# Arc-welding robot arm for hire

**Who needs it and why**
A rental firm hires out welding cells for weeks or months. Its units are shipped, bolted down again and run by crews who don't own them. It wants a floor-standing six-axis MIG/MAG welding arm that arrives complete, with torch, wire feeder and wire spool on board.

**Targets**
- 300 units a year.
- Reach 1,437 mm, waist axis to wrist centre.
- Payload 6 kg, torch included, centred up to 150 mm ahead of the tool face and 50 mm off its axis.
- Waist turns ±150° or more, at 200°/s or more. Wrist bends 90° or more both ways. Tool face turns ±200° or more.
- Repeatability ±0.1 mm.
- Welds at 350 A, 60% duty.
- At most 250 kg with a full spool.
- Keeps its zero for 12 months unplugged.
- The torch lead must not snag on fixtures, or need re-dressing for a new job.
- Greasing and battery change with the robot bolted down.

**Must fit**
- Floor plates: four M16 on a 320 mm square.
- Torch mounts: Ø55 spigot, six M4 and one Ø4 dowel on a 64 mm circle.
- Torch lead: Ø26, plug Ø32, bent no tighter than 78 mm radius.
- Wire spools: EN ISO 544 S300, 15 kg.
- The firm's cabinets: six 220 V three-phase servo outputs, 3 kW in all.

**Surroundings and rules**
- Indoors, 5 to 40 °C, spatter and grinding dust.
- Robot safety to ISO 10218-1.

**Cost**
- Works cost under €9,000, without cabinet and welding source.

The designer's answer:

**What the brief loads**

The worst case for the shoulder is the arm stretched out level. With estimated link masses, J2 carries (16.8 × 0.3 + 23.3 × 0.65 + 9.7 × 1.05 + 4.3 × 1.3 + 1.2 × 1.4 + 6 × 1.6) kg m × 9.81 = 463 N m. The same masses have about 68 kg m² about the waist.

**1. Torch lead through the arm, spool off the arm**

A lead hung beside the forearm is simple, but it snags and needs dressing. I run it through a hollow forearm roll (J4) and a hollow tool axis (J6). The smallest bore on its way is 34 mm, so the Ø32 plug passes and the Ø26 lead has 4 mm all round.

The feeder sits behind the elbow, nearly in line with J4. The spool could sit there too, but 15.7 kg × 9.81 × 0.6 m adds 92 N m and takes J2 to 555 N m of its 580. So the spool stands on the turntable and turns with the waist.

**2. Stiff reducers, no balancer**

At 1,437 mm, one arcminute of lost motion is 0.4 mm, so ordinary planetary gearboxes lose. J1 to J3 get cycloidal reducers with their own main bearings; J4 to J6 get strain wave units. A spring balancer would allow a smaller J2 motor, but the 1.8 kW motor carries the arm without one.

| Axis | Motor and ratio | Needed, N m | Rated / peak, N m |
|---|---|---|---|
| J1 | 1.8 kW, 81:1 | acceleration | 389 / 1,166 |
| J2 | 1.8 kW, 121:1 | 463 | 580 / 1,500 |
| J3 | 750 W, 107.66:1 | about 150 | 205 / 612 |
| J4 | 400 W, belt 26:48, 50:1 | 25.6 | 43 / 92 |
| J5 | 100 W, belt 18:22, 100:1 | 25.6 | 27 / 57 |
| J6 | 50 W, 30:1, gears 34:70 | 2.9 | 4.5 / 9 |

J1 accelerates the stretched arm at 1,166 / 68 = 17 rad/s², so it reaches 200°/s in about 0.2 s, before rotor inertia. J1's main bearing takes 2,000 N m of tilting, against J2's 1,500 peak and 60 kg × 9.81 × 0.2 m = 118 N m. J5's load is 6 × 9.81 × 0.345 m plus 5.3 N m for the wrist and tool flange.

Friction carries the torque at the arm's bolted faces. At J2, six M12 at 45 kN and a friction of 0.15, at a summed radius of 275 mm, hold 1,860 N m against 1,500. At J3, six M10 at 30 kN hold 980 against 612. One dowel in a radial slot clocks each face, while the pilot centres it.

**3. A waist that turns without a hollow reducer**

A hollow reducer would take the cables straight up, but it costs more and pushes the motor aside. I put the motor on the axis and let the harness roll round the pedestal between two clamps, which allows ±169°.

A polyurethane-sleeved pin meets a steel post 0.9° past that range. At J1's peak the pin pushes with 1,166 / 0.12 = 9.7 kN, which gives 312 MPa in the post's 18 × 30 mm section, 52 mm below the contact. The post is 42CrMo4, hardened and tempered to a yield point of at least 750 MPa. Hit at full speed it should bend, and two M16 screws hold it, so a crash costs a post and a pin, and not the base casting.

A bending post resists with 750 × 30 × 18² / 4 / 52 = 35 kN, or 4,200 N m at the waist. Less J1's peak, that takes up the stretched arm's 68 × 4.52² / 2 = 695 J in 0.23 rad, or 27 mm at the pin. The post's top then drops by about 9 of the 12 mm by which it overlaps the pin. A 14 mm post would give way by 60 mm and let the pin pass. The pin's M20 stud, of grade 10.9, then bears 35 kN × 14 mm = 490 N m. That gives about 910 MPa against its yield point of 940, so the pin is renewed with the post. A post that yields above 775 MPa would overload the stud, and turntable, spool and J1's rotor bring energy not counted here; post and stud must be sized for both before release. That the 18 mm post and the pin do stop the arm must be proven by a crash test.

**4. Iron below the shoulder, aluminium above**

Iron is 2.7 times as dense as aluminium, and every link beyond J2 loads its motor. The base is grey iron and the turntable ductile iron. Lower arm, elbow, forearm, wrist body and gear case are A356.

The lower arm is hollow, 78 mm thick at J2 and 62 mm at J3, with walls of about 8 mm. It carries the harness inside. I estimate that it reaches about 80 MPa at J1's peak, where untreated A356 would yield; so all five aluminium castings are T6 treated. Fatigue stays open: sand-cast A356-T6 bears only about 60 MPa reversed, so the arm needs thicker walls, or J1 a lower everyday torque.

At 300 a year, die-casting tools would not pay, and weldments need jigs and more machining. Sand casting with cores suits the cost target. It asks for draft, rounded corners and machining only at the seats.

**5. A wrist with the lead in the middle**

Motors back in the forearm would need concentric shafts and bevel gears round the lead. Instead the J6 motor sits on the wrist, above the hollow axis, and drives it by spur gears of module 1. The gearhead slides under its screws, so the mesh is set to 0.02 mm of backlash on the bench.

The wrist hangs in a fork 90 mm wide. The J5 reducer carries one side and a ball bearing on a hollow pivot the other; J6's leads pass through that pivot. The torch lead bows in the fork's channel, which gives it slack for bending. A round groove up the wrist's tail supports it when the wrist is raised.

**6. Welding current kept off the frame**

350 A at 60% is 350 × √0.6 = 271 A continuous. A 95 mm² cable should bear about 280 A in the bundle. Feeder, wire and spool are live, so they stand on a plastic base, phenolic bushes and a plastic hub.

**7. Life between hirings**

- A 5.2 Ah pack feeds the absolute encoders at 0.3 mA. The pack is changed with the cabinet switched on, which feeds the encoders meanwhile. The emergency stop must be latched first, so that the brakes hold.
- Zero marks at every joint let a depot check calibration.
- J1 is greased from a nipple on the connector plate, through a hose. J2, J3 and the J6 gears have plugs on the outside; the strain wave units of J4 to J6 have no grease port.
- Every motor has a brake.

**Making**

- Castings: sand cast, milled and painted. The forearm's two J5 seats are bored in one clamping, as are the lower arm's two reducer seats.
- Covers, brackets and stand plates: laser-cut steel or aluminium sheet, bent or welded where needed, powder coated.
- Spool stand: sawn 90 × 30 × 3 mm tube, boxed into its foot by two plates.
- Pulleys, retainer and torch adapter: turned 6061, milled where needed. Torch arm, slide and clamp: milled 6061.
- J6 gears: 42CrMo4, hobbed and induction hardened.
- Cable sleeve and guard tube: turned acetal, since the leads slide on them.
- Bought: motors, reducers, bearings, seals, belts, connectors, cable clamps, torch, feeder, gas valve and spool hub.

**Assembly and service**

1. Fit the J1 and J2 drives to the turntable. Clamp the harness in the base, lower the turntable and bolt J1 from below.
2. Bolt the lower arm to J2.
3. Fit J3 to the elbow and the J4 unit to the forearm, then join the two. Add the belt and the J4 motor. The belt is led on and checked through a plugged port.
4. Bolt the elbow to the lower arm.
5. Build the nose on the bench and set the gear mesh. Screw it to the wrist, slide the wrist into the fork, then fit the J5 unit and pivot.
6. Pull and clamp the harness, grease, and close the covers.
7. Add stand, spool, feeder and torch, and set the zeros.

The wire conduit from spool to feeder is plugged in at the cell.

**Check against the brief**

J3's hard stop is not in the model below yet. That stop, the crash test of the waist post and the open points above and below hold up its release.

- Reach: met. 200 + 600 + √(600² + 215²) = 1,437 mm; J3 needs 70° of its 80°.
- Payload: met by calculation for holding still, except at J5. Its 25.6 of 27 N m leaves too little for estimated masses and the stiff torch lead; both are to be measured, and J5 needs a stronger drive if they take more. Its eight M4 output screws hold 8 × 4 kN × 0.15 × 12 mm = 58 N m against a 57 peak, which is too close on an assumed friction: they need more preload, on hard washers, or J5 a lower peak. Reducer ratings must be confirmed by the supplier.
- Motion: met at the waist, ±169° at 259°/s, and at the tool face, ±220°. The wrist turns 105° up and 130° down; that the torch lead's limit below leaves it 90° each way is to be tested. The controller bars about the last 27° of J2's forward travel, where the elbow would meet the floor.
- Repeatability: to be tested. Run-out can open the J6 mesh to 0.06 mm, which is 0.06 × 78.5 / 35 = 0.13 mm at the wire tip, or ±0.07 mm of the ±0.1 allowed.
- Welding current: not shown yet. The cable has only 9 A to spare by estimate, so its heating at 40 °C is to be tested, and a thicker one fitted if it runs too hot; the suppliers must confirm the duty of the 350 A torch and welding socket.
- Mass: met by estimate. The links add up to about 214 kg with a full spool, and the cables to some 8 kg more, so the budget is 222 kg of the 250 allowed; to be weighed.
- Zero unplugged: met. 5.2 Ah / 0.3 mA = 17,300 h, or 24 months against 12.
- Torch lead: it runs through the arm up to the tool face, but lies open between feeder and sleeve and in the fork. Snagging there and its bend radius are to be tested: at 130° down it just fits, and work there will shorten its life. The brief asks for 90°, so the controller stops the wrist where the lead reaches 78 mm.
- Greasing and battery: met from outside for the battery, for J1 to J3 and for the J6 gears. Whether the first filling of the three strain wave units lasts their life is for the supplier to confirm.
- Floor and torch mount: met, with Ø18 holes on a 320 mm square, and a Ø55 spigot, six M4 and a Ø4 dowel on a 64 mm circle.
- Spool: missed. The hub is drawn at Ø51.5, but EN ISO 544 allows S300 bores down to Ø50.5, so it must shrink to Ø50. The wire conduit is packed with the robot; its length is still to be tried over J2's and J3's full travel.
- Supply: 220 V met. 3 kW is open: the motors add up to 4.9 kW, and J1 alone takes 1,166 × 4.52 = 5.3 kW at peak torque and full speed. The firm must say whether 3 kW may be exceeded briefly; if not, the controller must cap the power.
- ISO 10218-1: missed at J3; the rest is to be assessed. J1 and J2 have hard stops, but J2's M16 stud and lugs have still to be sized for full speed, at 47 × 2.79² / 2 = 183 J. J3 to J6 are limited by the controller alone. J3 must get a hard stop too, between elbow and lower arm, sized for its 612 N m peak and full speed. With about 11 kg m² beyond J3, that is 11 × 5.17² / 2 = 147 J. The motors' rotors add to both energies. Where the stop can stand has to be worked out: the elbow's wall beside the lower arm is only 9.5 mm thick, because the J4 motor slides in behind it.
- Dust and temperature: to be tested. Lids are gasketed, but the waist seam has only a sliding lip, so I claim no IP rating.
- Cost and volume: not costed, so €9,000 at 300 a year isn't shown; that needs a priced parts list. Sand castings, sheet parts, the solid-centre waist drive and the missing balancer serve them.

design.py (build123d, millimetres) builds the pieces and their assembly, and ends with product, the parts list, where each made piece names the folder of its shop programs. Its other words: bodies: what moves as one, the first standing still; joins: how the copies of a body hold; joints: a tree, each at 0 in the pose drawn; holds_by: the pair that keeps a setting, or hand, or load; couples: gears, screws, belts and cables; cables: drawn only; order: each copy with the way it comes from, and how far; show: about six seconds of the product at work; stands: false if it is held, hung or bolted down; mounted: what a wall, door or bench holds; carries: the load of its use; yearly: how many are made in a year; spec: the ratings, loads, sizes and flows of such a product; drives: what moves each axis; tools: tool points with their payload; tolerances: datums, sizes and fits that matter, by piece. Part 1 of 5:

FILE: design.py
"""Six-axis arc-welding arm: 1,437 mm reach, 6 kg, with hollow wrist, torch, wire feeder and spool."""

from functools import cache
from math import acos, asin, atan2, cos, degrees, hypot, pi, radians, sin, tan
from typing import NamedTuple

from build123d import *


# ---------------------------------------------------------------- Axes and pose
J2_AHEAD, J2_HIGH = 200, 460
ARM_LENGTH = 600
J4_RISE = 215
FOREARM_LENGTH = 600
ARM_LEAN, WRIST_DROOP = 30, 45

# Each link is drawn in its own frame: x to the rear, y to the far side, z up.
ARM = Pos(-J2_AHEAD, 0, J2_HIGH) * Rot(0, ARM_LEAN, 0)
ELBOW = ARM * Pos(0, 0, ARM_LENGTH)
FOREARM = ELBOW * Pos(0, 0, J4_RISE)
WRIST = FOREARM * Pos(-FOREARM_LENGTH, 0, 0) * Rot(0, -WRIST_DROOP, 0)

DRAFT = tan(radians(1.1))  # on every cast wall
PLAY = 0.04  # of a pilot in its bore
PRESS = 0.09  # of an aluminium ring in iron
PIN_PRESS = 0.02  # of a small p6 shank in an H7 hole
LEAD_IN, SPOT_FACE = 0.5, 2
SLOT_PLAY, SLOT_ROOM = 0.02, 1  # of a dowel between the flanks of its slot, and toward each end
OUT = 4  # a core runs out so far beyond its casting
PITCH = {3: 0.5, 4: 0.7, 5: 0.8, 6: 1, 8: 1.25, 10: 1.5, 12: 1.75, 16: 2, 20: 2.5, 32: 1.5}
TAP_DRILL = {3: 2.5, 4: 3.3, 5: 4.2, 6: 5, 8: 6.8, 10: 8.5, 12: 10.2, 16: 14, 20: 17.5, 32: 30.5}
CLEAR = {3: 3.4, 4: 4.5, 5: 5.5, 6: 6.6, 8: 9, 10: 11, 12: 13.5, 16: 17.5}
KEYS = {10: (3, 1.2, 1.4), 14: (5, 2, 2.3), 16: (5, 2, 2.3), 19: (6, 2.5, 2.8)}  # DIN 6885, by shaft: width, height over it, depth in the hub
THIN, SHEET, PLATE_5, PLATE_6 = 1.9, 3.04, 4.76, 6.35  # stock gauges


# ---------------------------------------------------------------- Drawing aids
def top(z, x=0, y=0):
    return Plane((x, y, z), (1, 0, 0), (0, 0, 1))


def under(z, x=0, y=0):
    return Plane((x, y, z), (1, 0, 0), (0, 0, -1))


def near(y, x=0, z=0):
    return Plane((x, y, z), (1, 0, 0), (0, -1, 0))


def far(y, x=0, z=0):
    return Plane((x, y, z), (1, 0, 0), (0, 1, 0))


def rear(x, y=0, z=0):
    return Plane((x, y, z), (0, 1, 0), (1, 0, 0))


def front(x, y=0, z=0):
    return Plane((x, y, z), (0, -1, 0), (-1, 0, 0))


def polar(r, angle, x=0, y=0):
    return x + r * cos(radians(angle)), y + r * sin(radians(angle))


def ring(pcd, count, start=0):
    return [polar(pcd / 2, start + 360 * k / count) for k in range(count)]


def grid(us, vs):
    return [(u, v) for u in us for v in vs]


def flipped(spots):
    """The same places, seen from the opposite face."""
    return [(u, -v) for u, v in spots]


def mirrored(spots):
    return [(-u, v) for u, v in spots]


def corners(points):
    """The circles of an outline, from its corners (x, y, radius), anticlockwise."""
    circles = []
    for a, (x, y, r), b in zip(points[-1:] + points, points, points[1:] + points[:1]):
        come, go = Vector(x - a[0], y - a[1]).normalized(), Vector(b[0] - x, b[1] - y).normalized()
        turn = come.cross(go).Z
        centre = Vector(x, y) + (go - come) * (r / abs(turn))
        circles.append((centre.X, centre.Y, r if turn > 0 else -r))
    return circles


def oblong(x0, y0, x1, y1, r):
    return corners([(x0, y0, r), (x1, y0, r), (x1, y1, r), (x0, y1, r)])


def inset(circles, by):
    return [(x, y, r - by) for x, y, r in circles]


def outline(circles):
    """Arcs and their tangents round circles (x, y, r), anticlockwise; a negative r is a hollow curve."""
    if len(circles) == 1:
        return Wire.make_circle(circles[0][2], top(0, *circles[0][:2]))
    pairs = list(zip(circles, circles[1:] + circles[:1]))
    normals = [degrees(atan2(b[1] - a[1], b[0] - a[0]) - acos((a[2] - b[2]) / hypot(b[0] - a[0], b[1] - a[1]))) for a, b in pairs]
    edges = []
    for ((x, y, r), (nx, ny, nr)), start, end in zip(pairs, normals[-1:] + normals, normals):
        sweep = (end - start) % 360 if r > 0 else -((start - end) % 360)
        edges.append(Edge.make_three_point_arc(*(polar(r, start + sweep * k, x, y) for k in (0, 0.5, 1))))
        edges.append(Edge.make_line(polar(r, end, x, y), polar(nr, end, nx, ny)))
    return Wire(edges)


def sketch(circles):
    face = Face(outline(circles))
    return face if face.normal_at().Z > 0 else -face


def disc(d):
    return sketch([(0, 0, d / 2)])


def hexagon(flats):
    return Face(Wire.make_polygon(ring(flats / cos(pi / 6), 6)))


def half_section(profile):
    """The sketch of a body of revolution about z, from corners (diameter, height), or (diameter, height, radius)."""
    face = Face(Wire.make_polygon([(p[0] / 2, 0, p[1]) for p in profile]))
    for d, h, r in (p for p in profile if len(p) == 3):
        face = face.fillet_2d(r, [face.vertices().sort_by_distance((d / 2, 0, h))[0]])
    return face


def axis_of(at):
    return Axis(at.origin, at.z_dir)


def prism(circles, at, start, end):
    return Solid.extrude(at.offset(start) * sketch(circles), at.z_dir * (end - start))


def drafted(circles, parting, *heights, edge=0):
    """A body that narrows with its distance from the parting; edge rounds the rim of its outer faces."""
    body = Solid.make_loft([parting.offset(h) * outline(inset(circles, abs(h) * DRAFT)) for h in heights], ruled=True)
    if edge:
        ends = [h for h in (heights[0], heights[-1]) if abs(h) == max(abs(k) for k in heights if k * h >= 0) and h]
        body = body.fillet(edge, [e for e in body.edges() if any(all(abs(parting.to_local_coords(e @ t).Z - h) < 1e-4 for t in (0, 0.5, 1)) for h in ends)])
    return body


def turned(profile, at=Plane.XY):
    return at * Solid.revolve(half_section(profile), 360, Axis.Z)


def rod(d, at, start, end):
    return Solid.make_cylinder(d / 2, abs(end - start), at.offset(min(start, end)))


def block(x0, x1, y0, y1, z0, z1):
    return Solid.make_box(x1 - x0, y1 - y0, z1 - z0, top(z0, x0, y0))


def spotted(at, spots):
    return [Plane(at.from_local_coords((u, v, 0)), at.x_dir, at.z_dir) for u, v in spots]


class Holes(NamedTuple):
    """Like holes in the face at. kind: drill, flat (spot face), ream, tap (both blind), ream through or tap through; above: metal that may stand before the face;
    fine: the pitch of a fine thread."""
    at: Plane
    spots: list
    d: float
    depth: float
    kind: str = "drill"
    above: float = 0
    fine: float = 0

    @property
    def pitch(self):
        return self.fine or PITCH[self.d]

    @property
    def drill(self):
        if "tap" in self.kind:
            return self.d - self.fine if self.fine else TAP_DRILL[self.d]
        return round(self.d - 0.2 * ("ream" in self.kind), 1)

    @property
    def run_out(self):
        return 2 * self.pitch if "tap" in self.kind else 0.6

    def cutters(self):
        steps = [(self.d, self.above), (self.d, -self.depth)]
        if self.kind in ("tap", "ream"):
            steps += [(self.drill, -self.depth), (self.drill, -self.depth - self.run_out)]
        return [turned([(0, self.above), *steps, (0, steps[-1][1])], place) for place in spotted(self.at, self.spots)]


class Bore(NamedTuple):
    """A stepped bore in the face at: steps (diameter, depth); those named in fits are H7, with a lead-in."""
    at: Plane
    steps: list
    fits: tuple = ()

    def cutters(self):
        profile, start = [(0, 0)], 0
        for d, depth in self.steps:
            profile += [(d + 2 * LEAD_IN, -start), (d, -start - LEAD_IN)] if d in self.fits else [(d, -start)]
            profile.append((d, -depth))
            start = depth
        return [turned(profile + [(0, -start)], self.at)]


class Slot(NamedTuple):
    """A dowel's slot in the face at, pointing at the pilot on its origin: the pilot centres, the flanks clock."""
    at: Plane
    radius: float
    angle: float
    d: float
    depth: float

    @property
    def spots(self):
        return [polar(self.radius, self.angle)]

    @property
    def ends(self):
        return [(*polar(self.radius + side * SLOT_ROOM, self.angle), (self.d + SLOT_PLAY) / 2) for side in (-1, 1)]

    def cutters(self):
        return [prism(self.ends, self.at, -self.depth, 0)]


def machine(features):
    """Cuts bores, slots and holes from the part that is being built."""
    for feature in features.values():
        add(feature.cutters(), mode=Mode.SUBTRACT)


def threads(*rows):
    return [{"male": False, "d": r.d, "pitch": r.pitch, "from": tuple(p.origin), "to": tuple(p.offset(-r.depth).origin)}
            for r in rows if r.kind.startswith("tap") for p in spotted(r.at, r.spots)]


# ---------------------------------------------------------------- Catalogue sizes of the drives
class Servo(NamedTuple):
    """Flange face at z = 0, shaft toward -z."""
    side: float
    across: float  # over the corners
    pilot: float
    pcd: float
    screw: int
    ears: int
    flange: float
    stator: float  # stator, brake and encoder end at these heights
    brake: float
    encoder: float
    cap: float
    shaft: float
    reach: float
    end_screw: int = 0  # in the end of the shaft
    short: bool = False  # a shorter stack, with flying leads at its side

    @property
    def name(self):
        return f"Motor {self.side}" + " short" * self.short

    @property
    def spots(self):
        return ring(self.pcd, self.ears, 45)

    @property
    def end_threads(self):
        return [Holes(under(-self.reach), [(0, 0)], self.end_screw, 14, "tap")] if self.end_screw else []


class Cycloid(NamedTuple):
    """The case's seat face at z = 0, the motor toward +z."""
    outside: float
    flange: float
    pilot: float
    back: float
    nose: float
    output: float
    face: float  # of the output, below the seat
    pcd: float
    screw: int
    bolt: int
    rows: tuple  # half distance and pitch of the two rows of output bolts
    hub: float  # of the input gear
    motor: float  # height of the motor's face
    dowel: int
    dowel_at: tuple  # radius and angle; it clocks the output, and the friction under the bolts carries the torque
    washer: tuple  # under the output bolts, on aluminium

    @property
    def spots(self):
        return ring(self.pcd, 16, 11.25)

    @property
    def bolts(self):
        return grid((-self.rows[0], self.rows[0]), (-self.rows[1], 0, self.rows[1]))

    @property
    def dowels(self):
        return [polar(*self.dowel_at)]


SERVO_110 = Servo(110, 146, 95, 130, 8, 4, 12, 112, 146, 200, 94, 19, 55, 6)
SERVO_80 = Servo(80, 104, 70, 90, 6, 4, 9, 92, 126, 158, 76, 16, 35, 5)
SERVO_60 = Servo(60, 80, 50, 70, 5, 4, 7, 72, 104, 126, 56, 14, 30)
SERVO_40 = Servo(40, 54, 30, 46, 4, 2, 5, 52, 80, 98, 38, 8, 25)
SERVO_40_SHORT = SERVO_40._replace(stator=38, brake=64, encoder=82, short=True)
RV183 = Cycloid(183, 24, 160, 28, 40, 135, 48, 172, 6, 12, (40, 28), 32, 78, 10, (57, 0), (13, 24, 2.5))  # compact frame, size 60
RV133 = Cycloid(133, 20, 113, 21, 36, 94, 44, 123, 5, 10, (32, 21), 25, 63, 8, (35, -90), (10.5, 18, 1.6))  # compact frame, size 25
PLUG, PLUG_PITCH, PLUG_LONG = 20, 1.5, 14  # grease port behind each carrier, for a screw plug DIN 908 or a hose fitting
DOWEL_POSITION, SLIP_FIT = 0.02, 4.02  # where two dowels stand in round holes: each hole's zone, and the reamer for the piece that is slipped over them
DOWEL_DEEP, SMALL_DOWEL_DEEP, DOWEL_SPARE = 12, 5, 0.5  # half a dowel's length, and the room under its free end


# ---------------------------------------------------------------- Base
FOOT_PLATE, PLATE_UNDER, PLATE_TOP, PAD_TOP = 372, 5, 22, 27
ANCHORS, FOOT, PAD = 320, 100, 62
BASE_PARTING = 18
DRUM, DRUM_TOP, DECK_UNDER = 363, 228, 277
BOX_END, BOX_HALF, BOX_TOP = 288, 96, 204
DRUM_BORE, DRUM_FLOOR, BOX_WALL = 339, 27, 12  # the floor takes the tilting moment from the pedestal to the feet
BOX_ROOM, BOX_ROOM_FROM = oblong(BOX_WALL - BOX_HALF + 4, BASE_PARTING + BOX_WALL, BOX_HALF - BOX_WALL - 4, BOX_TOP - BOX_WALL, 10), 140
HATCH = oblong(214, -70, 271, 70, 8)
RIB, RIB_PROUD = [(15, 1, 4), (0, 160, 16), (-15, 1, 4)], 3.5
LUG_END, LUG_ROOT, LUG_HALF = -208, -172, 30
LUG_SIDE = corners([(LUG_END, DRUM_TOP, 0.5), (LUG_END, DRUM_TOP - 20, 2), (LUG_ROOT, DRUM_TOP - 52, 2), (LUG_ROOT, DRUM_TOP, 0.5)])
LUG_SLOT, LUG_SLOT_DEEP = oblong(LUG_END - 14, -9, 5 - DRUM / 2, 9, 5), 12
EARTH_BOSS = near(-BOX_HALF - 10, 262, 123)
J1_SEAT = 234
J1_FACE = J1_SEAT - RV183.face
PEDESTAL, PEDESTAL_BORE, PEDESTAL_TOP, PEDESTAL_ROOF = 156, 132, J1_FACE + 6, J1_FACE - 19
# The buffer of the turntable meets a steel post just beyond J1's range. The post holds the drive's peak torque; at full speed it bends, and is renewed with the buffer
STOP_RADIUS, STOP_SEAT, STOP_TOP = 120, top(140, 113), DRUM_TOP - 2
STOP_THICK, STOP_WIDE, STOP_FOOT, STOP_ROOT, STOP_SPOTS = 18, 30, (92, 20), 8, [(0, -30), (0, 30)]
STOP_CONSOLE = corners([(55, 60, 1), (78, 60, 10), (130, 104, 6), (130, STOP_SEAT.origin.Z, 0.5), (55, STOP_SEAT.origin.Z, 1)])
BUFFER, BUFFER_LONG, BUFFER_STUD, ARM_BUFFER_STUD = 24, 20, (20, 24), (16, 20)
# The harness rolls round the pedestal between two clamps, one on the floor and one under the deck
LOOP_RADIUS, LOOP_CLAMP_ANGLE, LOOP_STEP = 156, -79, 34
LOOP_CLAMP, LOOP_CLAMP_FOOT, LOOP_CLAMP_SPOTS = (32, 30, 64), (36, 5), grid((-27,), (-8, 8))
LOOP_CLAMPS = [Plane((*polar(LOOP_RADIUS * cos(radians(LOOP_STEP / 2)), LOOP_CLAMP_ANGLE), z), polar(1, LOOP_CLAMP_ANGLE), (0, 0, up))
               for z, up in ((DRUM_FLOOR, 1), (DECK_UNDER, -1))]
STRIP, WEAR_STRIP, WEAR_STRIP_ARC, SEAM_STRIP = 1, (35, 200), 280, (DRUM_TOP - 25, DRUM_TOP + 15)
EARTH_PAD = top(BASE_PARTING + BOX_WALL + 4, 242, 56)  # in the box, under the hatch
# J1 is greased from a nipple on the connector plate, through a hose to the reducer's output side; the old grease leaves beside the motor
GREASE_HOSE, GREASE_HOSE_AT, GREASE_NIPPLE = 10, rear(130, 0, 116), (-60, 30)
GREASE_FITTING_LONG, GREASE_NIPPLE_TAIL = 19, 24
BOX_MIDDLE = (BASE_PARTING + BOX_TOP) / 2
CORNERS = grid((-1, 1), (-1, 1))
BASE = {
    "pilot": Bore(top(PEDESTAL_TOP), [(RV183.output, PEDESTAL_TOP - J1_FACE)], (RV183.output,)),
    "carrier bolts": Holes(top(J1_FACE), RV183.bolts, CLEAR[RV183.bolt], 19),
    "bolt seats": Holes(under(PEDESTAL_ROOF), RV183.bolts, 22, SPOT_FACE, "flat"),
    "dowel slot": Slot(top(J1_FACE), *RV183.dowel_at, RV183.dowel, DOWEL_DEEP + DOWEL_SPARE),
    "stop post": Holes(STOP_SEAT, STOP_SPOTS, 16, 24, "tap"),
    "loop clamp": Holes(LOOP_CLAMPS[0], LOOP_CLAMP_SPOTS, 5, 8, "tap"),
    "grease fitting": Holes(under(PEDESTAL_ROOF), [(0, 0)], PLUG, 19, "tap through", fine=PLUG_PITCH),
    "grease hose": Holes(GREASE_HOSE_AT, [(0, 0)], GREASE_HOSE + 1, GREASE_HOSE_AT.origin.X - PEDESTAL_BORE / 2 + 1),
    "anchors": Holes(top(PAD_TOP), grid((-ANCHORS / 2, ANCHORS / 2), (-ANCHORS / 2, ANCHORS / 2)), 18, PAD_TOP),
    "dowels": Holes(top(PAD_TOP), grid((-138, 138), (-168, 168)), 10, PAD_TOP, "ream through"),
    "lid": Holes(top(BOX_TOP), grid((279,), (-78, 0, 78)) + grid((206,), (-78, 78)), 5, 8, "tap"),
    "plate": Holes(rear(BOX_END, 0, BOX_MIDDLE), grid((-87, 87), (-84, 0, 84)), 5, 10, "tap"),
    "earth": Holes(EARTH_BOSS, [(0, 0)], 6, 12, "tap"),
    "inner earth": Holes(EARTH_PAD, [(0, 0)], 5, 9, "tap"),
}


@cache
def base_skin():
    half, parting = FOOT_PLATE / 2, top(BASE_PARTING)
    lean = (DRUM_TOP - PLATE_TOP) * DRAFT
    with BuildPart() as skin:
        add(drafted(oblong(-half, -half, half, half, 15), parting, PLATE_UNDER - BASE_PARTING, 0, PLATE_TOP - BASE_PARTING))
        for u, v in CORNERS:
            for size, heights in ((FOOT, (-BASE_PARTING, -10)), (PAD, (2, PAD_TOP - BASE_PARTING))):
                x, y = u * (half - 0.5 - size / 2), v * (half - 0.5 - size / 2)
                add(drafted(oblong(x - size / 2, y - size / 2, x + size / 2, y + size / 2, 14.5), parting, *heights))
        revolve(half_section([(0, PLATE_TOP - 1), (DRUM + 7, PLATE_TOP - 1), (DRUM, PLATE_TOP + 3, 5), (DRUM - 2 * lean, DRUM_TOP), (0, DRUM_TOP)]))
        # Three flat ribs
        rib_face = Plane((0, -DRUM / 2 - RIB_PROUD, PLATE_TOP), (1, 0, 0), (0, -1, DRAFT))
        rib = extrude(rib_face * sketch(RIB), -9, mode=Mode.PRIVATE)
        with PolarLocations(0, 3, 180, 270):
            add(rib)
        # Connector box and its earth boss
        add(drafted(oblong(120, -BOX_HALF - 2, BOX_END + 20, BOX_HALF + 2, 8), top(BASE_PARTING - 1), 0, BOX_TOP - BASE_PARTING + 1, edge=3) & block(0,
                BOX_END, -half, half, 0, DRUM_TOP))
        revolve(EARTH_BOSS * half_section([(0, 0), (25, 0, 2), (28, -14), (0, -14)]), axis_of(EARTH_BOSS))
        # Zero lug
        extrude(near(0) * sketch(LUG_SIDE), LUG_HALF, both=True)
    return skin.part


@cache
def base_room():
    """The cored cable room round the pedestal, the box, and the hollow of the pedestal."""
    with BuildPart() as room:
        revolve(half_section([(PEDESTAL, DRUM_FLOOR, 6), (DRUM_BORE, DRUM_FLOOR, 6), (DRUM_BORE, DRUM_TOP + OUT), (0, DRUM_TOP + OUT),
                              (0, PEDESTAL_TOP), (PEDESTAL, PEDESTAL_TOP)]))
        extrude(near(0) * sketch(STOP_CONSOLE), STOP_FOOT[0] / 2, both=True, mode=Mode.SUBTRACT)
        extrude(rear(BOX_ROOM_FROM) * sketch(BOX_ROOM), BOX_END + OUT - BOX_ROOM_FROM)
        extrude(EARTH_PAD * disc(30), -8, mode=Mode.SUBTRACT)
        extrude(top(BOX_TOP + OUT) * sketch(HATCH), -BOX_WALL - 2 * OUT)
        revolve(half_section([(0, -OUT), (PEDESTAL_BORE, -OUT), (PEDESTAL_BORE, PEDESTAL_ROOF, 3), (0, PEDESTAL_ROOF)]))
    return room.part


def make_base():
    with BuildPart() as base:
        add(base_skin())
        add(base_room(), mode=Mode.SUBTRACT)
        extrude(top(DRUM_TOP) * sketch(LUG_SLOT), -LUG_SLOT_DEEP, mode=Mode.SUBTRACT)
        machine(BASE)
    return base.part


STOP_POST = {"screws": Holes(under(0), STOP_SPOTS, CLEAR[16], STOP_FOOT[1])}


def stop_post_section():
    foot, thick, half, high = STOP_FOOT[0] / 2, STOP_FOOT[1], STOP_THICK / 2, STOP_TOP - STOP_SEAT.origin.Z
    side = [(foot, 0, 0.5), (foot, thick, 2), (half, thick, STOP_ROOT), (half, high, 2)]
    return sketch(corners(side + [(-y, z, r) for y, z, r in side[::-1]]))


def make_stop_post():
    with BuildPart() as post:
        extrude(rear(0) * stop_post_section(), STOP_WIDE / 2, both=True)
        machine(STOP_POST)
    return post.part


def make_strip(heights, arc=360):
    """Sliding strip, bonded into the drum: under the harness, and as a lip that reaches up behind the turntable's skirt."""
    (low, high), outside = heights, DRUM_BORE - PLAY
    with BuildPart() as strip:
        revolve(Rot(0, 0, 180 - arc / 2) * half_section([(outside - 2 * STRIP, low), (outside, low), (outside, high), (outside - 2 * STRIP, high)]), Axis.Z, arc)
    return strip.part


# ---------------------------------------------------------------- Turntable
TABLE, TABLE_UNDER, DECK = 360, 230, 288
TABLE_BORE, TABLE_HUB = 344, 194
COLLAR, COLLAR_BORE, WEB_HALF = 170, 152, 42
SHOULDER, SHOULDER_NEAR, SHOULDER_FAR = 217, -46, 66
J2_SEAT = SHOULDER_NEAR + RV183.flange
J1_MOTOR, J2_MOTOR = J1_SEAT + RV183.motor, J2_SEAT + RV183.motor
WEB_PLAN = [(0, 0, COLLAR / 2), (-112, WEB_HALF + 60, -60), (-290, WEB_HALF - 4, 4), (-290, 4 - WEB_HALF, 4), (-112, -WEB_HALF - 60, -60)]
WEB_SIDE, WEB_BLEND = corners([(-167, 250, 4), (100, 250, 4), (100, 322, 4), (-88, 410, 30), (-110, 470, 4), (-262, 470, 4), (-262, 378, 4), (-168, 333, 60)]), 16
BUFFER_BOSS, DECK_WINDOW = [(-STOP_RADIUS, 0, 20), (-85, 0, 21)], oblong(104, -64, 168, 64, 20)
TRAY_TOP, TRAY_FLOOR, TRAY_UNDER, TRAY_END = 331, DECK + 2, 240, 196
TRAY = corners([(36, -56, 4), (124, -150, 8), (TRAY_END + 6, -90, 8), (TRAY_END + 6, 90, 8), (124, 150, 8), (36, 56, 4)])
TRAY_ROOM = corners([(86, -52, 8), (90, -84, 8), (126, -126, 8), (178, -84, 8), (178, 84, 8), (126, 126, 8), (90, 84, 8), (86, 52, 8), (102, 0, 60)])
FACET, FACET_PAD = Plane((163, -120, 286), (78, 60, 0), (60, -78, 0)), oblong(-38, -38, 38, 38, 6)
ENTRY_AT, ENTRY = Plane((95, 119, 305), (-88, -94, 0), (-94, 88, 0)), oblong(-28, -14.5, 29, 15.5, 7)  # the harness leaves the tray
WEB_HOLE = near(-WEB_HALF, -127, 316)
SIDE_PAD, DECK_PADS = -184, (-49, 49)
ZERO_MARKS = [front(-J2_AHEAD - SHOULDER / 2 + 1, SHOULDER_NEAR + 4, J2_HIGH), front(-107, -52)]  # on turntable and lower arm; they meet with the arm upright
MARK_SLOT = (3.2, 2.5)
GREASE_ROOM, J1_GREASE_SPOTS = RV183.back + 10, ring(132, 2)  # two outlets beside the motor
DRIVE_BORE = [(RV183.pilot, RV183.back + 2), (124, GREASE_ROOM), (SERVO_110.pilot, RV183.motor)]  # J1 and J2 alike
# A buffer on the lower arm meets a lug under the shoulder, or one behind the arm, just beyond J2's range. Angles are from upright
J2_RANGE, J2_OVERRUN, J2_STOP_RADIUS, J2_LUG_FACE, J2_LUG_SPOT = (-155, 42), 3, 123, -177, (-180, 339)
BUFFER_ANGLE = degrees(asin(BUFFER / 2 / J2_STOP_RADIUS))
ARM_BUFFER_ANGLE = J2_LUG_FACE + BUFFER_ANGLE - J2_RANGE[0] + J2_OVERRUN
J2_REAR_FACE = J2_RANGE[1] + J2_OVERRUN + ARM_BUFFER_ANGLE + BUFFER_ANGLE
J2_LUGS = [corners([(*polar(r, 90 - face - way * angle, -J2_AHEAD, J2_HIGH), blend) for r, angle, blend in ((98, 0, 1), (134, 0, 3), (134, 16, 12), (98, 30, 1))][::-way])
           for face, way in ((J2_LUG_FACE, -1), (J2_REAR_FACE, 1))]
TURNTABLE = {
    "J1 bore": Bore(under(J1_SEAT), DRIVE_BORE, (RV183.pilot, SERVO_110.pilot)),
    "J1 case": Holes(under(J1_SEAT), RV183.spots, RV183.screw, 18, "tap"),
    "J1 motor": Holes(top(J1_MOTOR), SERVO_110.spots, SERVO_110.screw, 16, "tap"),
    "J1 grease plugs": Holes(top(J1_MOTOR), J1_GREASE_SPOTS, 8, 12, "tap"),
    "J1 grease ways": Holes(top(J1_MOTOR), J1_GREASE_SPOTS, 5, RV183.motor - RV183.back),
    "buffer": Holes(under(J1_SEAT), [(-STOP_RADIUS, 0)], BUFFER_STUD[0], BUFFER_STUD[1] + 4, "tap"),
    "J2 recess": Bore(near(SHOULDER_NEAR, -J2_AHEAD, J2_HIGH), [(RV183.outside + 3, RV183.flange)]),
    "J2 bore": Bore(near(J2_SEAT, -J2_AHEAD, J2_HIGH), DRIVE_BORE, (RV183.pilot, SERVO_110.pilot)),
    "J2 case": Holes(near(J2_SEAT, -J2_AHEAD, J2_HIGH), RV183.spots, RV183.screw, 18, "tap"),
    "J2 motor seat": Bore(far(SHOULDER_FAR, -J2_AHEAD, J2_HIGH), [(COLLAR_BORE, SHOULDER_FAR - J2_MOTOR)]),
    "J2 motor": Holes(far(J2_MOTOR, -J2_AHEAD, J2_HIGH), SERVO_110.spots, SERVO_110.screw, 16, "tap"),
    "J2 grease plug": Holes(top(J2_HIGH + SHOULDER / 2 - 1, -J2_AHEAD, J2_SEAT + GREASE_ROOM - 4), [(0, 0)], 8, 12, "tap", 2),
    "J2 grease way": Holes(top(J2_HIGH + SHOULDER / 2 - 1, -J2_AHEAD, J2_SEAT + GREASE_ROOM - 4), [(0, 0)], 5, 50, above=2),
    "J2 zero mark": Holes(ZERO_MARKS[0], [(0, 0)], 3, 2, above=1),
    "stop lug": Holes(near(SHOULDER_NEAR + 1), [J2_LUG_SPOT], 8, 12, "tap"),
    "loop clamp": Holes(LOOP_CLAMPS[1], LOOP_CLAMP_SPOTS, 5, 8, "tap"),
    "lifting hole": Holes(WEB_HOLE, [(0, 0)], 32, 2 * WEB_HALF + 2, "flat", 2),
    "side pad": Holes(near(SIDE_PAD), [(0, 259), (0, 278)], 6, 8, "tap"),
    "deck pads": Holes(top(DECK + 4), grid(DECK_PADS, (-102, -128)), 4, 7, "tap", 2),
    "lid": Holes(top(TRAY_TOP), [(u, side * v) for u, v in ((70, 80), (96, 106), (125, 138), (187, 84)) for side in (-1, 1)], 4, 8.5, "tap"),
    "stand": Holes(rear(TRAY_END), grid((25, 70), (258, 292)), 8, 12, "tap"),
}


@cache
def turntable_skin():
    parting = near(0)
    with BuildPart() as skin:
        revolve(half_section([(0, TABLE_UNDER), (TABLE, TABLE_UNDER), (TABLE, DECK, 4), (COLLAR - 10, DECK + 5), (0, DECK + 5)]))
        # Web and motor collar, falling toward the rear
        tower = prism(WEB_PLAN, top(0), DECK - 2, 480) + block(-320, 120, -120, 120, 245, DECK - 2)
        tower = tower.fillet(WEB_BLEND, [e for e in tower.edges().filter_by_position(Axis.Z, DECK - 2.1, DECK - 1.9) if -310 < e.center().X < 110 and abs(e.center().Y) < 110])
        add((tower - turned([(TABLE - 5, 240), (900, 240), (900, DECK + 10), (TABLE - 5, DECK + 10)])) & drafted(WEB_SIDE, parting, -110, 0, 110))
        # Shoulder drum and its stop lugs
        add(turned([(0, -SHOULDER_NEAR), (SHOULDER + 2 * SHOULDER_NEAR * DRAFT, -SHOULDER_NEAR), (SHOULDER, 0),
                    (SHOULDER - 2 * SHOULDER_FAR * DRAFT, -SHOULDER_FAR, 4), (0, -SHOULDER_FAR)], near(0, -J2_AHEAD, J2_HIGH)))
        add([drafted(lug, parting, 0, -SHOULDER_NEAR - 1) for lug in J2_LUGS])
        # Cable tray with a blank pad on its near facet
        add(prism(TRAY, top(0), TRAY_UNDER - 10, TRAY_TOP) & drafted(oblong(20, TRAY_UNDER - 2, TRAY_END + 10, TRAY_TOP + 20, 5), parting, -155, 0,
                155) & block(0, TRAY_END, -160, 160, 0, 400))
        loft([FACET.offset(h) * sketch(inset(FACET_PAD, h)) for h in (-1, 3)])
        # Clamp pads and the zero mark
        add(drafted(oblong(-21, 242, 21, 287, 3), near(SIDE_PAD + 10), 0, 10))
        add([drafted(oblong(x - 8, DECK - 6, x + 8, DECK + 6, 3), near(-60), 0, 82) for x in DECK_PADS])
        add(drafted(oblong(-TABLE / 2 - 4, TABLE_UNDER + 1, -TABLE / 2 + 5, TABLE_UNDER + 22, 1), parting, -9, 0, 9))
    return skin.part


@cache
def turntable_room():
    """The cored underside, tray and collar."""
    with BuildPart() as room:
        revolve(half_section([(0, TABLE_UNDER - OUT), (TABLE_BORE, TABLE_UNDER - OUT), (TABLE_BORE, DECK_UNDER, 6), (TABLE_HUB, DECK_UNDER, 6),
                              (TABLE_HUB, J1_SEAT), (0, J1_SEAT)]))
        extrude(top(J1_SEAT) * sketch(BUFFER_BOSS), DECK - J1_SEAT, mode=Mode.SUBTRACT)
        extrude(top(TRAY_FLOOR) * sketch(TRAY_ROOM), TRAY_TOP + OUT - TRAY_FLOOR)
        extrude(top(DECK) * sketch(DECK_WINDOW), DECK - DECK_UNDER + 2 * OUT, both=True)
        extrude(top(J1_MOTOR) * disc(COLLAR_BORE), 420 - J1_MOTOR)
        extrude(ENTRY_AT.offset(2) * sketch(ENTRY), -28)
    return room.part


def make_turntable():
    with BuildPart() as table:
        add(turntable_skin())
        add(turntable_room(), mode=Mode.SUBTRACT)
        machine(TURNTABLE)
    return table.part


# ---------------------------------------------------------------- Lower arm
ARM_INNER, ARM_OUTER, ARM_TAPER, ARM_CHAMFER, ARM_EDGE = -48, -126, 16, 17, 6
ARM_WALL = 8
# An outline: radii at J2 and J3, the angles at which it leaves and meets them, and (x, z) along the rear and the front.
ARM_OUTLINES = [
    ((107, 74), (2, -8, 190, 146), [(103, 150), (94, 300), (78, 450), (70, 535)], [(-60, 520), (-49, 450), (-37, 320), (-39, 215), (-49, 150), (-64, 103)]),
    ((102, 69), (2, -12, 197, 143), [(96, 150), (86, 300), (69, 450), (62, 530)], [(-47, 520), (-33, 450), (-20, 320), (-22, 215), (-33, 150), (-52, 102)]),
    ((86, 63), (3, -18, 207, 140), [(80, 150), (70, 300), (54, 450), (49, 525)], [(-31, 520), (-14, 450), (-1, 320), (-3, 215), (-14, 150), (-35, 100)]),
]
J2_WINDOW, J3_WINDOW = [(0, 0, 80), (20, 76, 33)], [(0, ARM_LENGTH, 57), (5, ARM_LENGTH - 57, 27)]
J2_FLOOR, J3_FLOOR = -88, -96
J2_FLOOR_END, J3_FLOOR_END = 47, ARM_LENGTH - 37
J2_LEDGE, J3_LEDGE = -78, -72  # where the gland brackets stand
J2_GLAND, J3_GLAND, GLAND_BRACKET_SPOTS = near(J2_LEDGE, 16, 82), near(J3_LEDGE, 7, ARM_LENGTH - 53), [(15, -6), (15, 6)]
J2_FACE = J2_SEAT - RV183.face
J3_SEAT = -19
J3_FACE = J3_SEAT - RV133.face
GREASE_CUP = (40, 5)  # behind each carrier
ARM_PADS = [near(-127, 35, 155), near(-119, 20, 472)]
ARM_LANE, ARM_SLOT = 24, [(0, -28, 31), (0, 28, 31)]  # for the harness
ARM_SLOT_SPOTS, ARM_CLAMP_SPOTS = grid((ARM_LANE,), (232, 428)), grid((ARM_LANE,), (306, 354))
TRUNK_CLAMP, TRUNK_CLAMP_AXIS, TRUNK_CLAMP_SPOTS = (58, 20, 43), 26, [(-13, 0), (13, 0)]
ARM_BUFFER_AT = far(ARM_INNER, *polar(J2_STOP_RADIUS, 90 - ARM_BUFFER_ANGLE))
# The loop over J2 runs from a clamp under the tray's lid to one on a bracket of the arm. Both aim it outward, so that it stays below the feeder
# and swings round the end of the J2 motor
TRAY_CLAMP_OUT, ARM_CLAMP_YAW, ARM_CLAMP_OUT, ARM_EXIT = 130, 40, 40, (ARM_LANE, 6, 218)
CLAMP_BRACKET_SPOTS = grid((72,), (270, 288))
ARM_EARTH = far(ARM_INNER, 60, 330)
LOWER_ARM = {
    "J2 seat": Bore(far(ARM_INNER), [(RV183.outside + 4, 8), (RV183.pilot + 4, 16), (RV183.output, ARM_INNER - J2_FACE)], (RV183.output,)),
    "J3 seat": Bore(far(ARM_INNER, 0, ARM_LENGTH), [(RV133.pilot + 4, 9), (RV133.output, ARM_INNER - J3_FACE)], (RV133.output,)),
    "J2 bolts": Holes(far(J2_FACE), RV183.bolts, CLEAR[RV183.bolt], J2_FACE - J2_FLOOR),
    "J3 bolts": Holes(far(J3_FACE, 0, ARM_LENGTH), RV133.bolts, CLEAR[RV133.bolt], J3_FACE - J3_FLOOR),
    "J2 bolt seats": Holes(near(J2_FLOOR), RV183.bolts, RV183.washer[1] + 1, SPOT_FACE, "flat"),
    "J3 bolt seats": Holes(near(J3_FLOOR, 0, ARM_LENGTH), RV133.bolts, RV133.washer[1] + 1, SPOT_FACE, "flat"),
    "J2 grease plug": Holes(near(J2_FLOOR), [(0, 0)], PLUG, J2_FACE - J2_FLOOR, "tap through", fine=PLUG_PITCH),
    "J3 grease plug": Holes(near(J3_FLOOR, 0, ARM_LENGTH), [(0, 0)], PLUG, J3_FACE - J3_FLOOR, "tap through", fine=PLUG_PITCH),
    "J2 zero mark": Holes(ZERO_MARKS[1], [(0, 0)], 3, 3, above=1),
    "J3 zero mark": Holes(front(-ARM_OUTLINES[0][0][1], ARM_INNER - 4, ARM_LENGTH), [(0, 0)], 3, 3, above=1),
    "J2 dowel slot": Slot(far(J2_FACE), *RV183.dowel_at, RV183.dowel, DOWEL_DEEP + DOWEL_SPARE),
    "J3 dowel slot": Slot(far(J3_FACE, 0, ARM_LENGTH), *RV133.dowel_at, RV133.dowel, DOWEL_DEEP + DOWEL_SPARE),
    "buffer": Holes(ARM_BUFFER_AT, [(0, 0)], ARM_BUFFER_STUD[0], ARM_BUFFER_STUD[1] + 3, "tap"),
    "clamps": Holes(far(ARM_INNER), [(x + u, -z) for x, z in ARM_CLAMP_SPOTS for u, _ in TRUNK_CLAMP_SPOTS], CLEAR[5], ARM_WALL),
    "lower pad": Holes(ARM_PADS[0], grid((-27, 0, 27), (0,)), 5, 7, "tap"),
    "upper pad": Holes(ARM_PADS[1], grid((-27, 0, 27), (0,)), 5, 7, "tap"),
    "clamp bracket": Holes(far(ARM_INNER), flipped(CLAMP_BRACKET_SPOTS), 5, ARM_WALL, "tap through"),
    "earth": Holes(ARM_EARTH, [(0, 0)], 5, ARM_WALL, "tap through"),
    "J2 bracket": Holes(near(J2_LEDGE), [(J2_GLAND.origin.X + u, J2_GLAND.origin.Z + v) for u, v in GLAND_BRACKET_SPOTS], 4, 7.5, "tap"),
    "J3 bracket": Holes(near(J3_LEDGE), [(J3_GLAND.origin.X + u, J3_GLAND.origin.Z + v) for u, v in GLAND_BRACKET_SPOTS], 4, 7.5, "tap"),
}


def arm_body(wall=0):
    """The bowed beam between its two bosses, or with wall its hollow."""
    levels = [near(ARM_INNER - wall)] + [Plane((0, y, 0), (1, 0, 0), (0, -ARM_LENGTH, ARM_TAPER)) for y in (ARM_OUTER + ARM_CHAMFER + wall / 2, ARM_OUTER + wall)]
    wires = []
    for level, (radii, angles, back, ahead), share in zip(levels, ARM_OUTLINES, (1.2, 1, 0.5)):
        by = wall * share
        boss = lambda k, angle: polar(radii[k] - by, angle, 0, k * ARM_LENGTH)
        a, b, c, d = angles
        wires.append(level * Wire([
            Edge.make_spline([Vector(p) for p in (boss(0, a), *((x - by, z) for x, z in back), boss(1, b))], [Vector(polar(1, t + 90)) for t in (a, b)]),
            Edge.make_three_point_arc(boss(1, b), boss(1, 90), boss(1, c)),
            Edge.make_spline([Vector(p) for p in (boss(1, c), *((x + by, z) for x, z in ahead), boss(0, d))], [Vector(polar(1, t + 90)) for t in (c, d)]),
            Edge.make_three_point_arc(boss(0, d), boss(0, 270), boss(0, a))]))
    body = Solid.make_loft(wires, ruled=True)
    for level in levels[1:] * (not wall):
        body = body.fillet(ARM_EDGE, [e for e in body.edges() if all(abs(level.to_local_coords(e @ t).Z) < 1e-3 for t in (0, 0.5, 1))])
    return body


@cache
def lower_arm_skin():
    with BuildPart() as skin:
        add(arm_body())
        add([drafted([(-28, 0, 11), (28, 0, 11)], pad.offset(-16), 0, 16, edge=2) for pad in ARM_PADS])
    return skin.part


@cache
def lower_arm_room():
    with BuildPart() as room:
        add(arm_body(ARM_WALL) & block(-120, 120, ARM_OUTER, 0, J2_FLOOR_END + 12, J3_FLOOR_END - 12))
        extrude(near(J2_LEDGE) * sketch(J2_WINDOW), J2_LEDGE - ARM_OUTER + OUT)
        extrude(near(J3_LEDGE) * sketch(J3_WINDOW), J3_LEDGE - ARM_OUTER + OUT)
        # Metal stays behind the two reducer seats.
        revolve(near(0) * half_section([(0, 40), (216, 40), (212, -J2_LEDGE), (0, -J2_LEDGE)]), axis_of(near(0)), mode=Mode.SUBTRACT)
        add(turned([(0, 40), (180, 40), (176, -J3_LEDGE), (0, -J3_LEDGE)], near(0, 0, ARM_LENGTH)), mode=Mode.SUBTRACT)
        add([block(-90, 90, J2_FLOOR, -60, -90, J2_FLOOR_END), block(-70, 70, J3_FLOOR, -60, J3_FLOOR_END, ARM_LENGTH + 70)], mode=Mode.SUBTRACT)
        add(rod(34, ARM_BUFFER_AT, -35, 0), mode=Mode.SUBTRACT)
        add([rod(GREASE_CUP[0], far(y, 0, z), -GREASE_CUP[1], OUT) for y, z in ((J2_FACE, 0), (J3_FACE, ARM_LENGTH))])
        add([prism(ARM_SLOT, near(ARM_INNER, x, z), -OUT, ARM_WALL + OUT) for x, z in ARM_SLOT_SPOTS])
    return room.part


def make_lower_arm():
    with BuildPart() as arm:
        add(lower_arm_skin())
        add(lower_arm_room(), mode=Mode.SUBTRACT)
        machine(LOWER_ARM)
    return arm.part


# ---------------------------------------------------------------- Elbow housing
ELBOW_HALF, ELBOW_BOSS = 42, 85
BARREL, BARREL_LONG, BARREL_BLEND, J4_SEAM, BARREL_END = 166, 329, 7, -249, -138
TROUGH_RIM = 185
ELBOW_SIDE = [(0, 0, ELBOW_BOSS), (8, 165, 9), (-238, 165, 9), (-238, 143, 9), (-281, -94, -200)]
SLOPE = 24.5  # of the rear face, which carries the feeder bracket
ELBOW_BACK = Plane(Vector(cos(radians(SLOPE)), 0, sin(radians(SLOPE))) * (ELBOW_BOSS - 2), (0, 1, 0), (cos(radians(SLOPE)), 0, sin(radians(SLOPE))))
CHANNEL_HALF, CHANNEL_FLOOR, TROUGH_HALF = 32.5, 80, 55
J4_UNIT, J4_BODY, J4_INPUT, J4_BORE = 134, 108, 70, 55  # large-bore strain wave unit
J4_OUTPUT, J4_FLANGE, J4_SEAT, BULKHEAD = J4_SEAM - 4, 20, J4_SEAM + 52, 11
CHANNEL_FROM, CHANNEL_TO, BELT_ROOM, BELT_ROOM_MOUTH = BARREL_END - 19, 70, 146, 112
CHANNEL = corners([(CHANNEL_HALF, CHANNEL_FLOOR, 3), (CHANNEL_HALF, 150, 10), (TROUGH_HALF, 170, 10), (TROUGH_HALF, TROUGH_RIM + OUT, 2),
                   (-TROUGH_HALF, TROUGH_RIM + OUT, 2), (-TROUGH_HALF, 170, 10), (-CHANNEL_HALF, 150, 10), (-CHANNEL_HALF, CHANNEL_FLOOR, 3)])
WEB_HOLLOW = corners([(-88, 12, 6), (-66, 64, 30), (-30, 84, 4), (-130, 170, 4), (J4_SEAT + BULKHEAD + 2, 170, 4), (J4_SEAT + BULKHEAD + 2, 132, 4),
                      (-224, 132, 3), (-130, 53, 100)])
J4_PCD = 122
J4_OUTER_SPOTS, J4_DOWELS, J4_INNER_SPOTS = ring(J4_PCD, 12, 15), ring(J4_PCD, 1), ring(92, 12, 15)
J3_MOTOR, J4_BELT_SPAN = J3_SEAT + RV133.motor, 101
MOTOR_PAD = 58  # radius
J3_SEAL, GLAND_THREAD = (25, 40, 7), 32
ELBOW_GLAND = near(-ELBOW_HALF - 11, -100, 128)
COUPLER_AT, COUPLER_SPOTS = far(ELBOW_HALF, -100, 105), [(-37, 0), (37, 0)]
STOP_PAD, STOP_PAD_RING, STOP_PAD_ANGLES = -ELBOW_HALF - 4, (168, 222), (89, 149)
BARREL_PLUG = near(-BARREL / 2 + 2, -174, J4_RISE)
J3_FILLER = Plane(Vector(1, 0, -1).normalized() * (ELBOW_BOSS - 1) + Vector(0, J3_SEAT + RV133.back - 1, 0), (0, 1, 0), (1, 0, -1))
WEB_PLUG = Plane((-182, 0, 84), (0, 1, 0), (-sin(radians(40)), 0, -cos(radians(40))))
# The leads of the J4 motor leave under the lid, through two grommets that lie in notches of the far rim
J4_MOTOR_AT = rear(BARREL_END + PLATE_6, 0, J4_RISE - J4_BELT_SPAN)
NOTCH_SPOTS = grid((J4_MOTOR_AT.origin.X + end - 0.2 * SERVO_60.side for end in (SERVO_60.stator, SERVO_60.encoder)), (62,))
NOTCH_WIDE, NOTCH_POCKET, NOTCH_DEEP = 8, 12, 17
HOOD_AT, HOOD_SPOTS = near(-70), grid((-128, -22), (171,))
BELT_PORT = far(ELBOW_HALF, -163, 112)  # through it the J4 belt is led onto its pulley, and its tension is tried

ELBOW_HOUSING = {
    "J3 recess": Bore(near(-ELBOW_HALF), [(RV133.outside + 3, J3_SEAT + ELBOW_HALF)]),
    "J3 bore": Bore(near(J3_SEAT), [(RV133.pilot, RV133.back + 2), (90, RV133.back + 8), (J3_SEAL[1], RV133.back + 8 + J3_SEAL[2]),
                                    (32, RV133.back + 19)], (RV133.pilot, J3_SEAL[1])),
    "J3 case": Holes(near(J3_SEAT), RV133.spots, RV133.screw, 17, "tap"),
    "J3 grease plug": Holes(J3_FILLER, [(0, 0)], 8, 12, "tap", 2),
    "J3 grease way": Holes(J3_FILLER, [(0, 0)], 5, 30, above=2),
    "J3 motor bore": Bore(far(J3_MOTOR), [(SERVO_80.pilot, 5), (60, RV133.motor - RV133.back - 19)], (SERVO_80.pilot,)),
    "J3 motor": Holes(far(J3_MOTOR), SERVO_80.spots, SERVO_80.screw, 13, "tap"),
    "J4 bore": Bore(front(J4_SEAM, 0, J4_RISE), [(J4_UNIT + 6, J4_SEAT - J4_SEAM - 3), (J4_BODY, J4_SEAT - J4_SEAM), (J4_INPUT + 6, J4_SEAT - J4_SEAM + BULKHEAD)], (J4_BODY,)),
    "J4 unit": Holes(front(J4_SEAT, 0, J4_RISE), J4_INNER_SPOTS, CLEAR[5], BULKHEAD),
    "rear plate": Holes(rear(BARREL_END, 0, J4_RISE), [polar(63, a) for a in (-10, 40, 90, 140, 190)], 5, 9, "tap"),
    "lid": Holes(top(TROUGH_RIM), grid((-110, -56, -2), (-63, 63)), 4, 8, "tap"),
    "grommet pockets": Holes(top(TROUGH_RIM), NOTCH_SPOTS, NOTCH_POCKET, NOTCH_DEEP, "flat"),
    "hood seats": Holes(HOOD_AT, HOOD_SPOTS, 7, SPOT_FACE, "flat", 4),  # so that the drill starts square on the round flank
    "hood": Holes(HOOD_AT.offset(-SPOT_FACE), HOOD_SPOTS, 4, 7, "tap"),
    "bracket": Holes(ELBOW_BACK, grid((-14, 14), (-10, 36)), 6, 12.5, "tap"),
    "bracket top": Holes(ELBOW_BACK, grid((-37, 37), (112,)), 4, 10, "tap"),
    "gland": Holes(ELBOW_GLAND, [(0, 0)], GLAND_THREAD, 23, "tap through"),
    "coupler": Holes(COUPLER_AT, COUPLER_SPOTS, 4, ELBOW_HALF - CHANNEL_HALF, "tap through"),
    "stop pad": Holes(near(STOP_PAD), [polar(97, STOP_PAD_ANGLES[0] + 10), polar(97, STOP_PAD_ANGLES[1] - 10)], 6, 10, "tap"),
    "barrel plug": Holes(BARREL_PLUG, [(0, 0)], 12, 9, "tap through", 3),
    "web plug": Holes(WEB_PLUG, [(0, 0)], 12, 11, "tap through", 1),
    "belt port": Holes(BELT_PORT, [(0, 0)], GLAND_THREAD, ELBOW_HALF - CHANNEL_HALF, "tap through"),
    "J3 zero mark": Holes(near(-ELBOW_HALF), [(-80, 0)], 3, 2),
}


def mark_slot(z):
    """A gauge drops into the slots of elbow and forearm at the zero of J4."""
    wide, deep = MARK_SLOT
    return block(J4_SEAM - 16, J4_SEAM + 15, -BARREL / 2 - 4, deep - BARREL / 2 - 3, z - wide / 2, z + wide / 2)


@cache
def elbow_skin():
    axis = rear(0, 0, J4_RISE)
    with BuildPart() as skin:
        add(drafted(ELBOW_SIDE, near(0), -ELBOW_HALF, 0, ELBOW_HALF, edge=3))
        extrude(axis.offset(J4_SEAM - 20) * disc(BARREL), BARREL_LONG)
        fillet(skin.edges(Select.NEW), BARREL_BLEND)
        add([prism(oblong(-90, -70, 90, 330, 1), ELBOW_BACK, 0, 120), block(J4_SEAM - 30, J4_SEAM, -90, 90, 100, 310)], mode=Mode.SUBTRACT)
        # Behind the barrel only the trough goes on.
        add(block(BARREL_END - 11, 60, -90, 90, TROUGH_RIM, 310) - turned([(0, J4_SEAM), (BARREL, J4_SEAM), (BARREL, BARREL_END, 11), (0, BARREL_END)], axis), mode=Mode.SUBTRACT)
        # Motor pad, gland boss, curved stop pad and zero mark
        add(drafted([(0, 0, MOTOR_PAD)], far(ELBOW_HALF - 1), 0, J3_MOTOR - ELBOW_HALF + 1))
        add(drafted([(0, 0, 25)], ELBOW_GLAND.offset(-13), 0, 13))
        arc = (disc(STOP_PAD_RING[1]) - disc(STOP_PAD_RING[0])) & Face(Wire.make_polygon([(0, 0), *(polar(140, angle) for angle in STOP_PAD_ANGLES)]))
        extrude(near(1 - ELBOW_HALF) * arc, -STOP_PAD - ELBOW_HALF + 1, dir=(0, -1, 0), taper=10)
        add(drafted(oblong(J4_SEAM + 0.3, J4_RISE - 12, J4_SEAM + 14, J4_RISE + 12, 1), near(-BARREL / 2 + 3), 0, 6))
    return skin.part


@cache
def elbow_room():
    """The belt room behind the bulkhead, the J4 motor's channel and the hollow of the web."""
    axis, behind, rim = rear(0, 0, J4_RISE), J4_SEAT + BULKHEAD, BARREL_END - 13
    with BuildPart() as room:
        revolve(axis * half_section([(0, behind), (BELT_ROOM, behind, 5), (BELT_ROOM, rim, 5), (BELT_ROOM_MOUTH, rim), (BELT_ROOM_MOUTH, BARREL_END + OUT),
                                     (0, BARREL_END + OUT)]), axis_of(axis))
        extrude(rear(CHANNEL_FROM) * sketch(CHANNEL), CHANNEL_TO - CHANNEL_FROM)
        extrude(near(0) * sketch(WEB_HOLLOW), CHANNEL_HALF, both=True)
    return room.part


def make_elbow_housing():
    with BuildPart() as elbow:
        add(elbow_skin())
        add(elbow_room(), mode=Mode.SUBTRACT)
        add(mark_slot(J4_RISE), mode=Mode.SUBTRACT)
        with Locations([(x, y, TROUGH_RIM) for x, y in NOTCH_SPOTS]):
            Box(NOTCH_WIDE, 40, 2 * NOTCH_DEEP, mode=Mode.SUBTRACT)
        machine(ELBOW_HOUSING)
    return elbow.part


# ---------------------------------------------------------------- Forearm
FORK_OUTER, FORK_INNER = 85, 45
ROOT_FACE = J4_SEAM - 1
ROOT_HOLLOW, ROOT_FLOOR, ROOT_BLEND, ROOT_BORE = 104, -290, 8, 44
# A guard tube carries the torch cable through J4. The leads of J5 and J6 lie between it and the sleeve, and enter the hump through a bush above it
GUARD_TUBE, GUARD_BORE, GUARD_FLANGE, GUARD_LONG, GUARD_SPOTS = 38, 34, (60, 4), 204, ring(52, 3, 30)
LEAD, ROOT_BUSH, ROOT_BUSH_AT, ROOT_BUSH_WAYS = 5, (20, 12), rear(ROOT_FLOOR, 0, 41), [polar(4.5, a) for a in (15, -75, 105, 195)]
J5_BELT_SPAN, BEAM_RISE = 162.5, 15
J5_MOTOR_AT = polar(J5_BELT_SPAN, BEAM_RISE, -FOREARM_LENGTH, 0)
FOREARM_SIDE = [(-FOREARM_LENGTH, 0, 50), (-385, -73, -76), (-287, -96, 9), (-276, -92, 7), (-353, 56, 54), (-371, -60, 170), (-566, 205, -157)]
COVER = [(-FOREARM_LENGTH, 0, 43), (*J5_MOTOR_AT, 39), (-562, 205, -162)]
CHANNEL_END, FORK_ROOT = -296, -395
BRIDGE = corners([(J5_MOTOR_AT[0] - 30, 15, 12), (-400, 15, 30), (-370, 25, 30), (-270, 25, 1), (-270, 160, 1), (J5_MOTOR_AT[0] - 30, 160, 1)])
J5_MOTOR_ROOM = oblong(J5_MOTOR_AT[0] - 24, J5_MOTOR_AT[1] - 22, J5_MOTOR_AT[0] + 24, J5_MOTOR_AT[1] + 22, 6)
BRIDGE_HOLLOW = corners([(J5_MOTOR_AT[0], 22, 2), (-402, 22, 30), (-372, 31, 30), (-307, 31, 2), (-307, 54, 2), (-352, 100, 5),
                         (-400, 97, 40), (J5_MOTOR_AT[0], 80, 2)])
HUMP_HOLLOW = corners([(-396, 30, 4), (-352, 53, 10), (-305, 53, 4), (-322, 103, 30), (-396, 100, 6)])
LEAD_WAY = oblong(-425, 43, -386, 66, 5)  # for the leads of J5 and J6
COVER_LEDGE, FOREARM_WALL = 7, 7
LEDGE_MIDDLE = COVER[0][2] - COVER_LEDGE / 2  # from J5; the upper screw stands on the ledge's straight run
COVER_SPOTS = [(10 - FOREARM_LENGTH, LEDGE_MIDDLE), *(polar(LEDGE_MIDDLE, a, -FOREARM_LENGTH, 0) for a in (165, 255)),
               polar(37.5, BEAM_RISE - 88.6, *polar(J5_BELT_SPAN / 2, BEAM_RISE, -FOREARM_LENGTH, 0)), *(polar(35.5, a, *J5_MOTOR_AT) for a in (-75, -10, 65))]
BELT_FLOOR, PIVOT_FLOOR = -53, 57
J5_UNIT, J5_LONG, J5_OUTPUT, J5_FACE = 70, 30, 48, -32  # flat strain wave unit; its output lies sunk in the wrist's hub
J5_BACK = J5_FACE - J5_LONG
J5_CASE_SPOTS, J5_OUTPUT_SPOTS, J5_DOWELS = ring(62, 12, 15), ring(24, 8), ring(38, 2)
DIAMOND_LAND, DIAMOND_FLANK = 1, 30  # the pilot centres the wrist, and a diamond pin in one of the unit's dowel holes clocks it
UNIT_PLATE_SPOTS, UNIT_SEAT_END = [(43, -16), (43, 16), (55, -8), (55, 8)], 66
PIVOT_BEARING = (50, 65, 7)  # 6810
PIVOT_SEAT = PIVOT_BEARING[1]  # H7: the J5 unit locates the wrist, so this outer ring floats; its inner ring is held on both sides
MOTOR_PLATE_SLOTS = [(-36, 11), (-36, -13), (-53, -3)]
ALONG_BEAM = (cos(radians(BEAM_RISE)), 0, sin(radians(BEAM_RISE)))
J5_MOTOR_PLANE = Plane((J5_MOTOR_AT[0], BELT_FLOOR, J5_MOTOR_AT[1]), ALONG_BEAM, (0, -1, 0))
UNIT_PLATE_AT = Plane((-FOREARM_LENGTH, J5_BACK, 0), ALONG_BEAM, (0, -1, 0))
J6_PLUGS_AT = Plane((88 - FOREARM_LENGTH, PIVOT_FLOOR, 17), ALONG_BEAM, (0, 1, 0))  # under the far cover
J6_PLUG, J6_PLUG_LONG, J6_PLUG_AXES, J6_PLUG_SPOTS = 10, 40, [(6, 14), (-6, 14)], [(0, -16), (0, 16)]
FOREARM_CASTING = {
    "root": Bore(rear(ROOT_FACE), [(J4_UNIT, ROOT_FACE - J4_OUTPUT)], (J4_UNIT,)),
    "J4 unit": Holes(rear(J4_OUTPUT), J4_OUTER_SPOTS, 5, 12, "tap"),
    "J4 dowel slot": Slot(rear(J4_OUTPUT), J4_PCD / 2, 0, 4, SMALL_DOWEL_DEEP + DOWEL_SPARE),
    "guard bore": Bore(rear(ROOT_FLOOR), [(ROOT_BORE, ROOT_FLOOR - CHANNEL_END)]),
    "guard tube": Holes(rear(ROOT_FLOOR), GUARD_SPOTS, 3, ROOT_FLOOR - CHANNEL_END, "tap through"),
    "lead bush": Holes(ROOT_BUSH_AT, [(0, 0)], *ROOT_BUSH, "flat", ROOT_BLEND),
    "lead way": Holes(ROOT_BUSH_AT, [(0, 0)], ROOT_BUSH[0] - 2, ROOT_BUSH[1] + 6),
    "J5 bore": Bore(near(J5_BACK, -FOREARM_LENGTH), [(J5_UNIT, -J5_BACK - FORK_INNER)]),  # H7; the unit has the lead-in
    "J5 unit": Holes(UNIT_PLATE_AT, UNIT_PLATE_SPOTS, 5, 11, "tap"),
    "J5 zero mark": Holes(under(1 - FOREARM_SIDE[0][2], -FOREARM_LENGTH, FORK_INNER + 4), [(0, 0)], 3, 2, above=1),
    "J6 plugs": Holes(J6_PLUGS_AT, J6_PLUG_SPOTS, 3, 7, "tap"),
    "motor plate": Holes(J5_MOTOR_PLANE, MOTOR_PLATE_SLOTS, 4, -BELT_FLOOR - FORK_INNER, "tap through"),
    "pivot bore": Bore(far(PIVOT_FLOOR, -FOREARM_LENGTH), [(PIVOT_SEAT, PIVOT_FLOOR - FORK_INNER)], (PIVOT_SEAT,)),  # bored in line with the J5 bore
    "near cover": Holes(near(-FORK_OUTER), COVER_SPOTS, 3, 8, "tap"),
    "far cover": Holes(far(FORK_OUTER), flipped(COVER_SPOTS), 3, 8, "tap"),
}
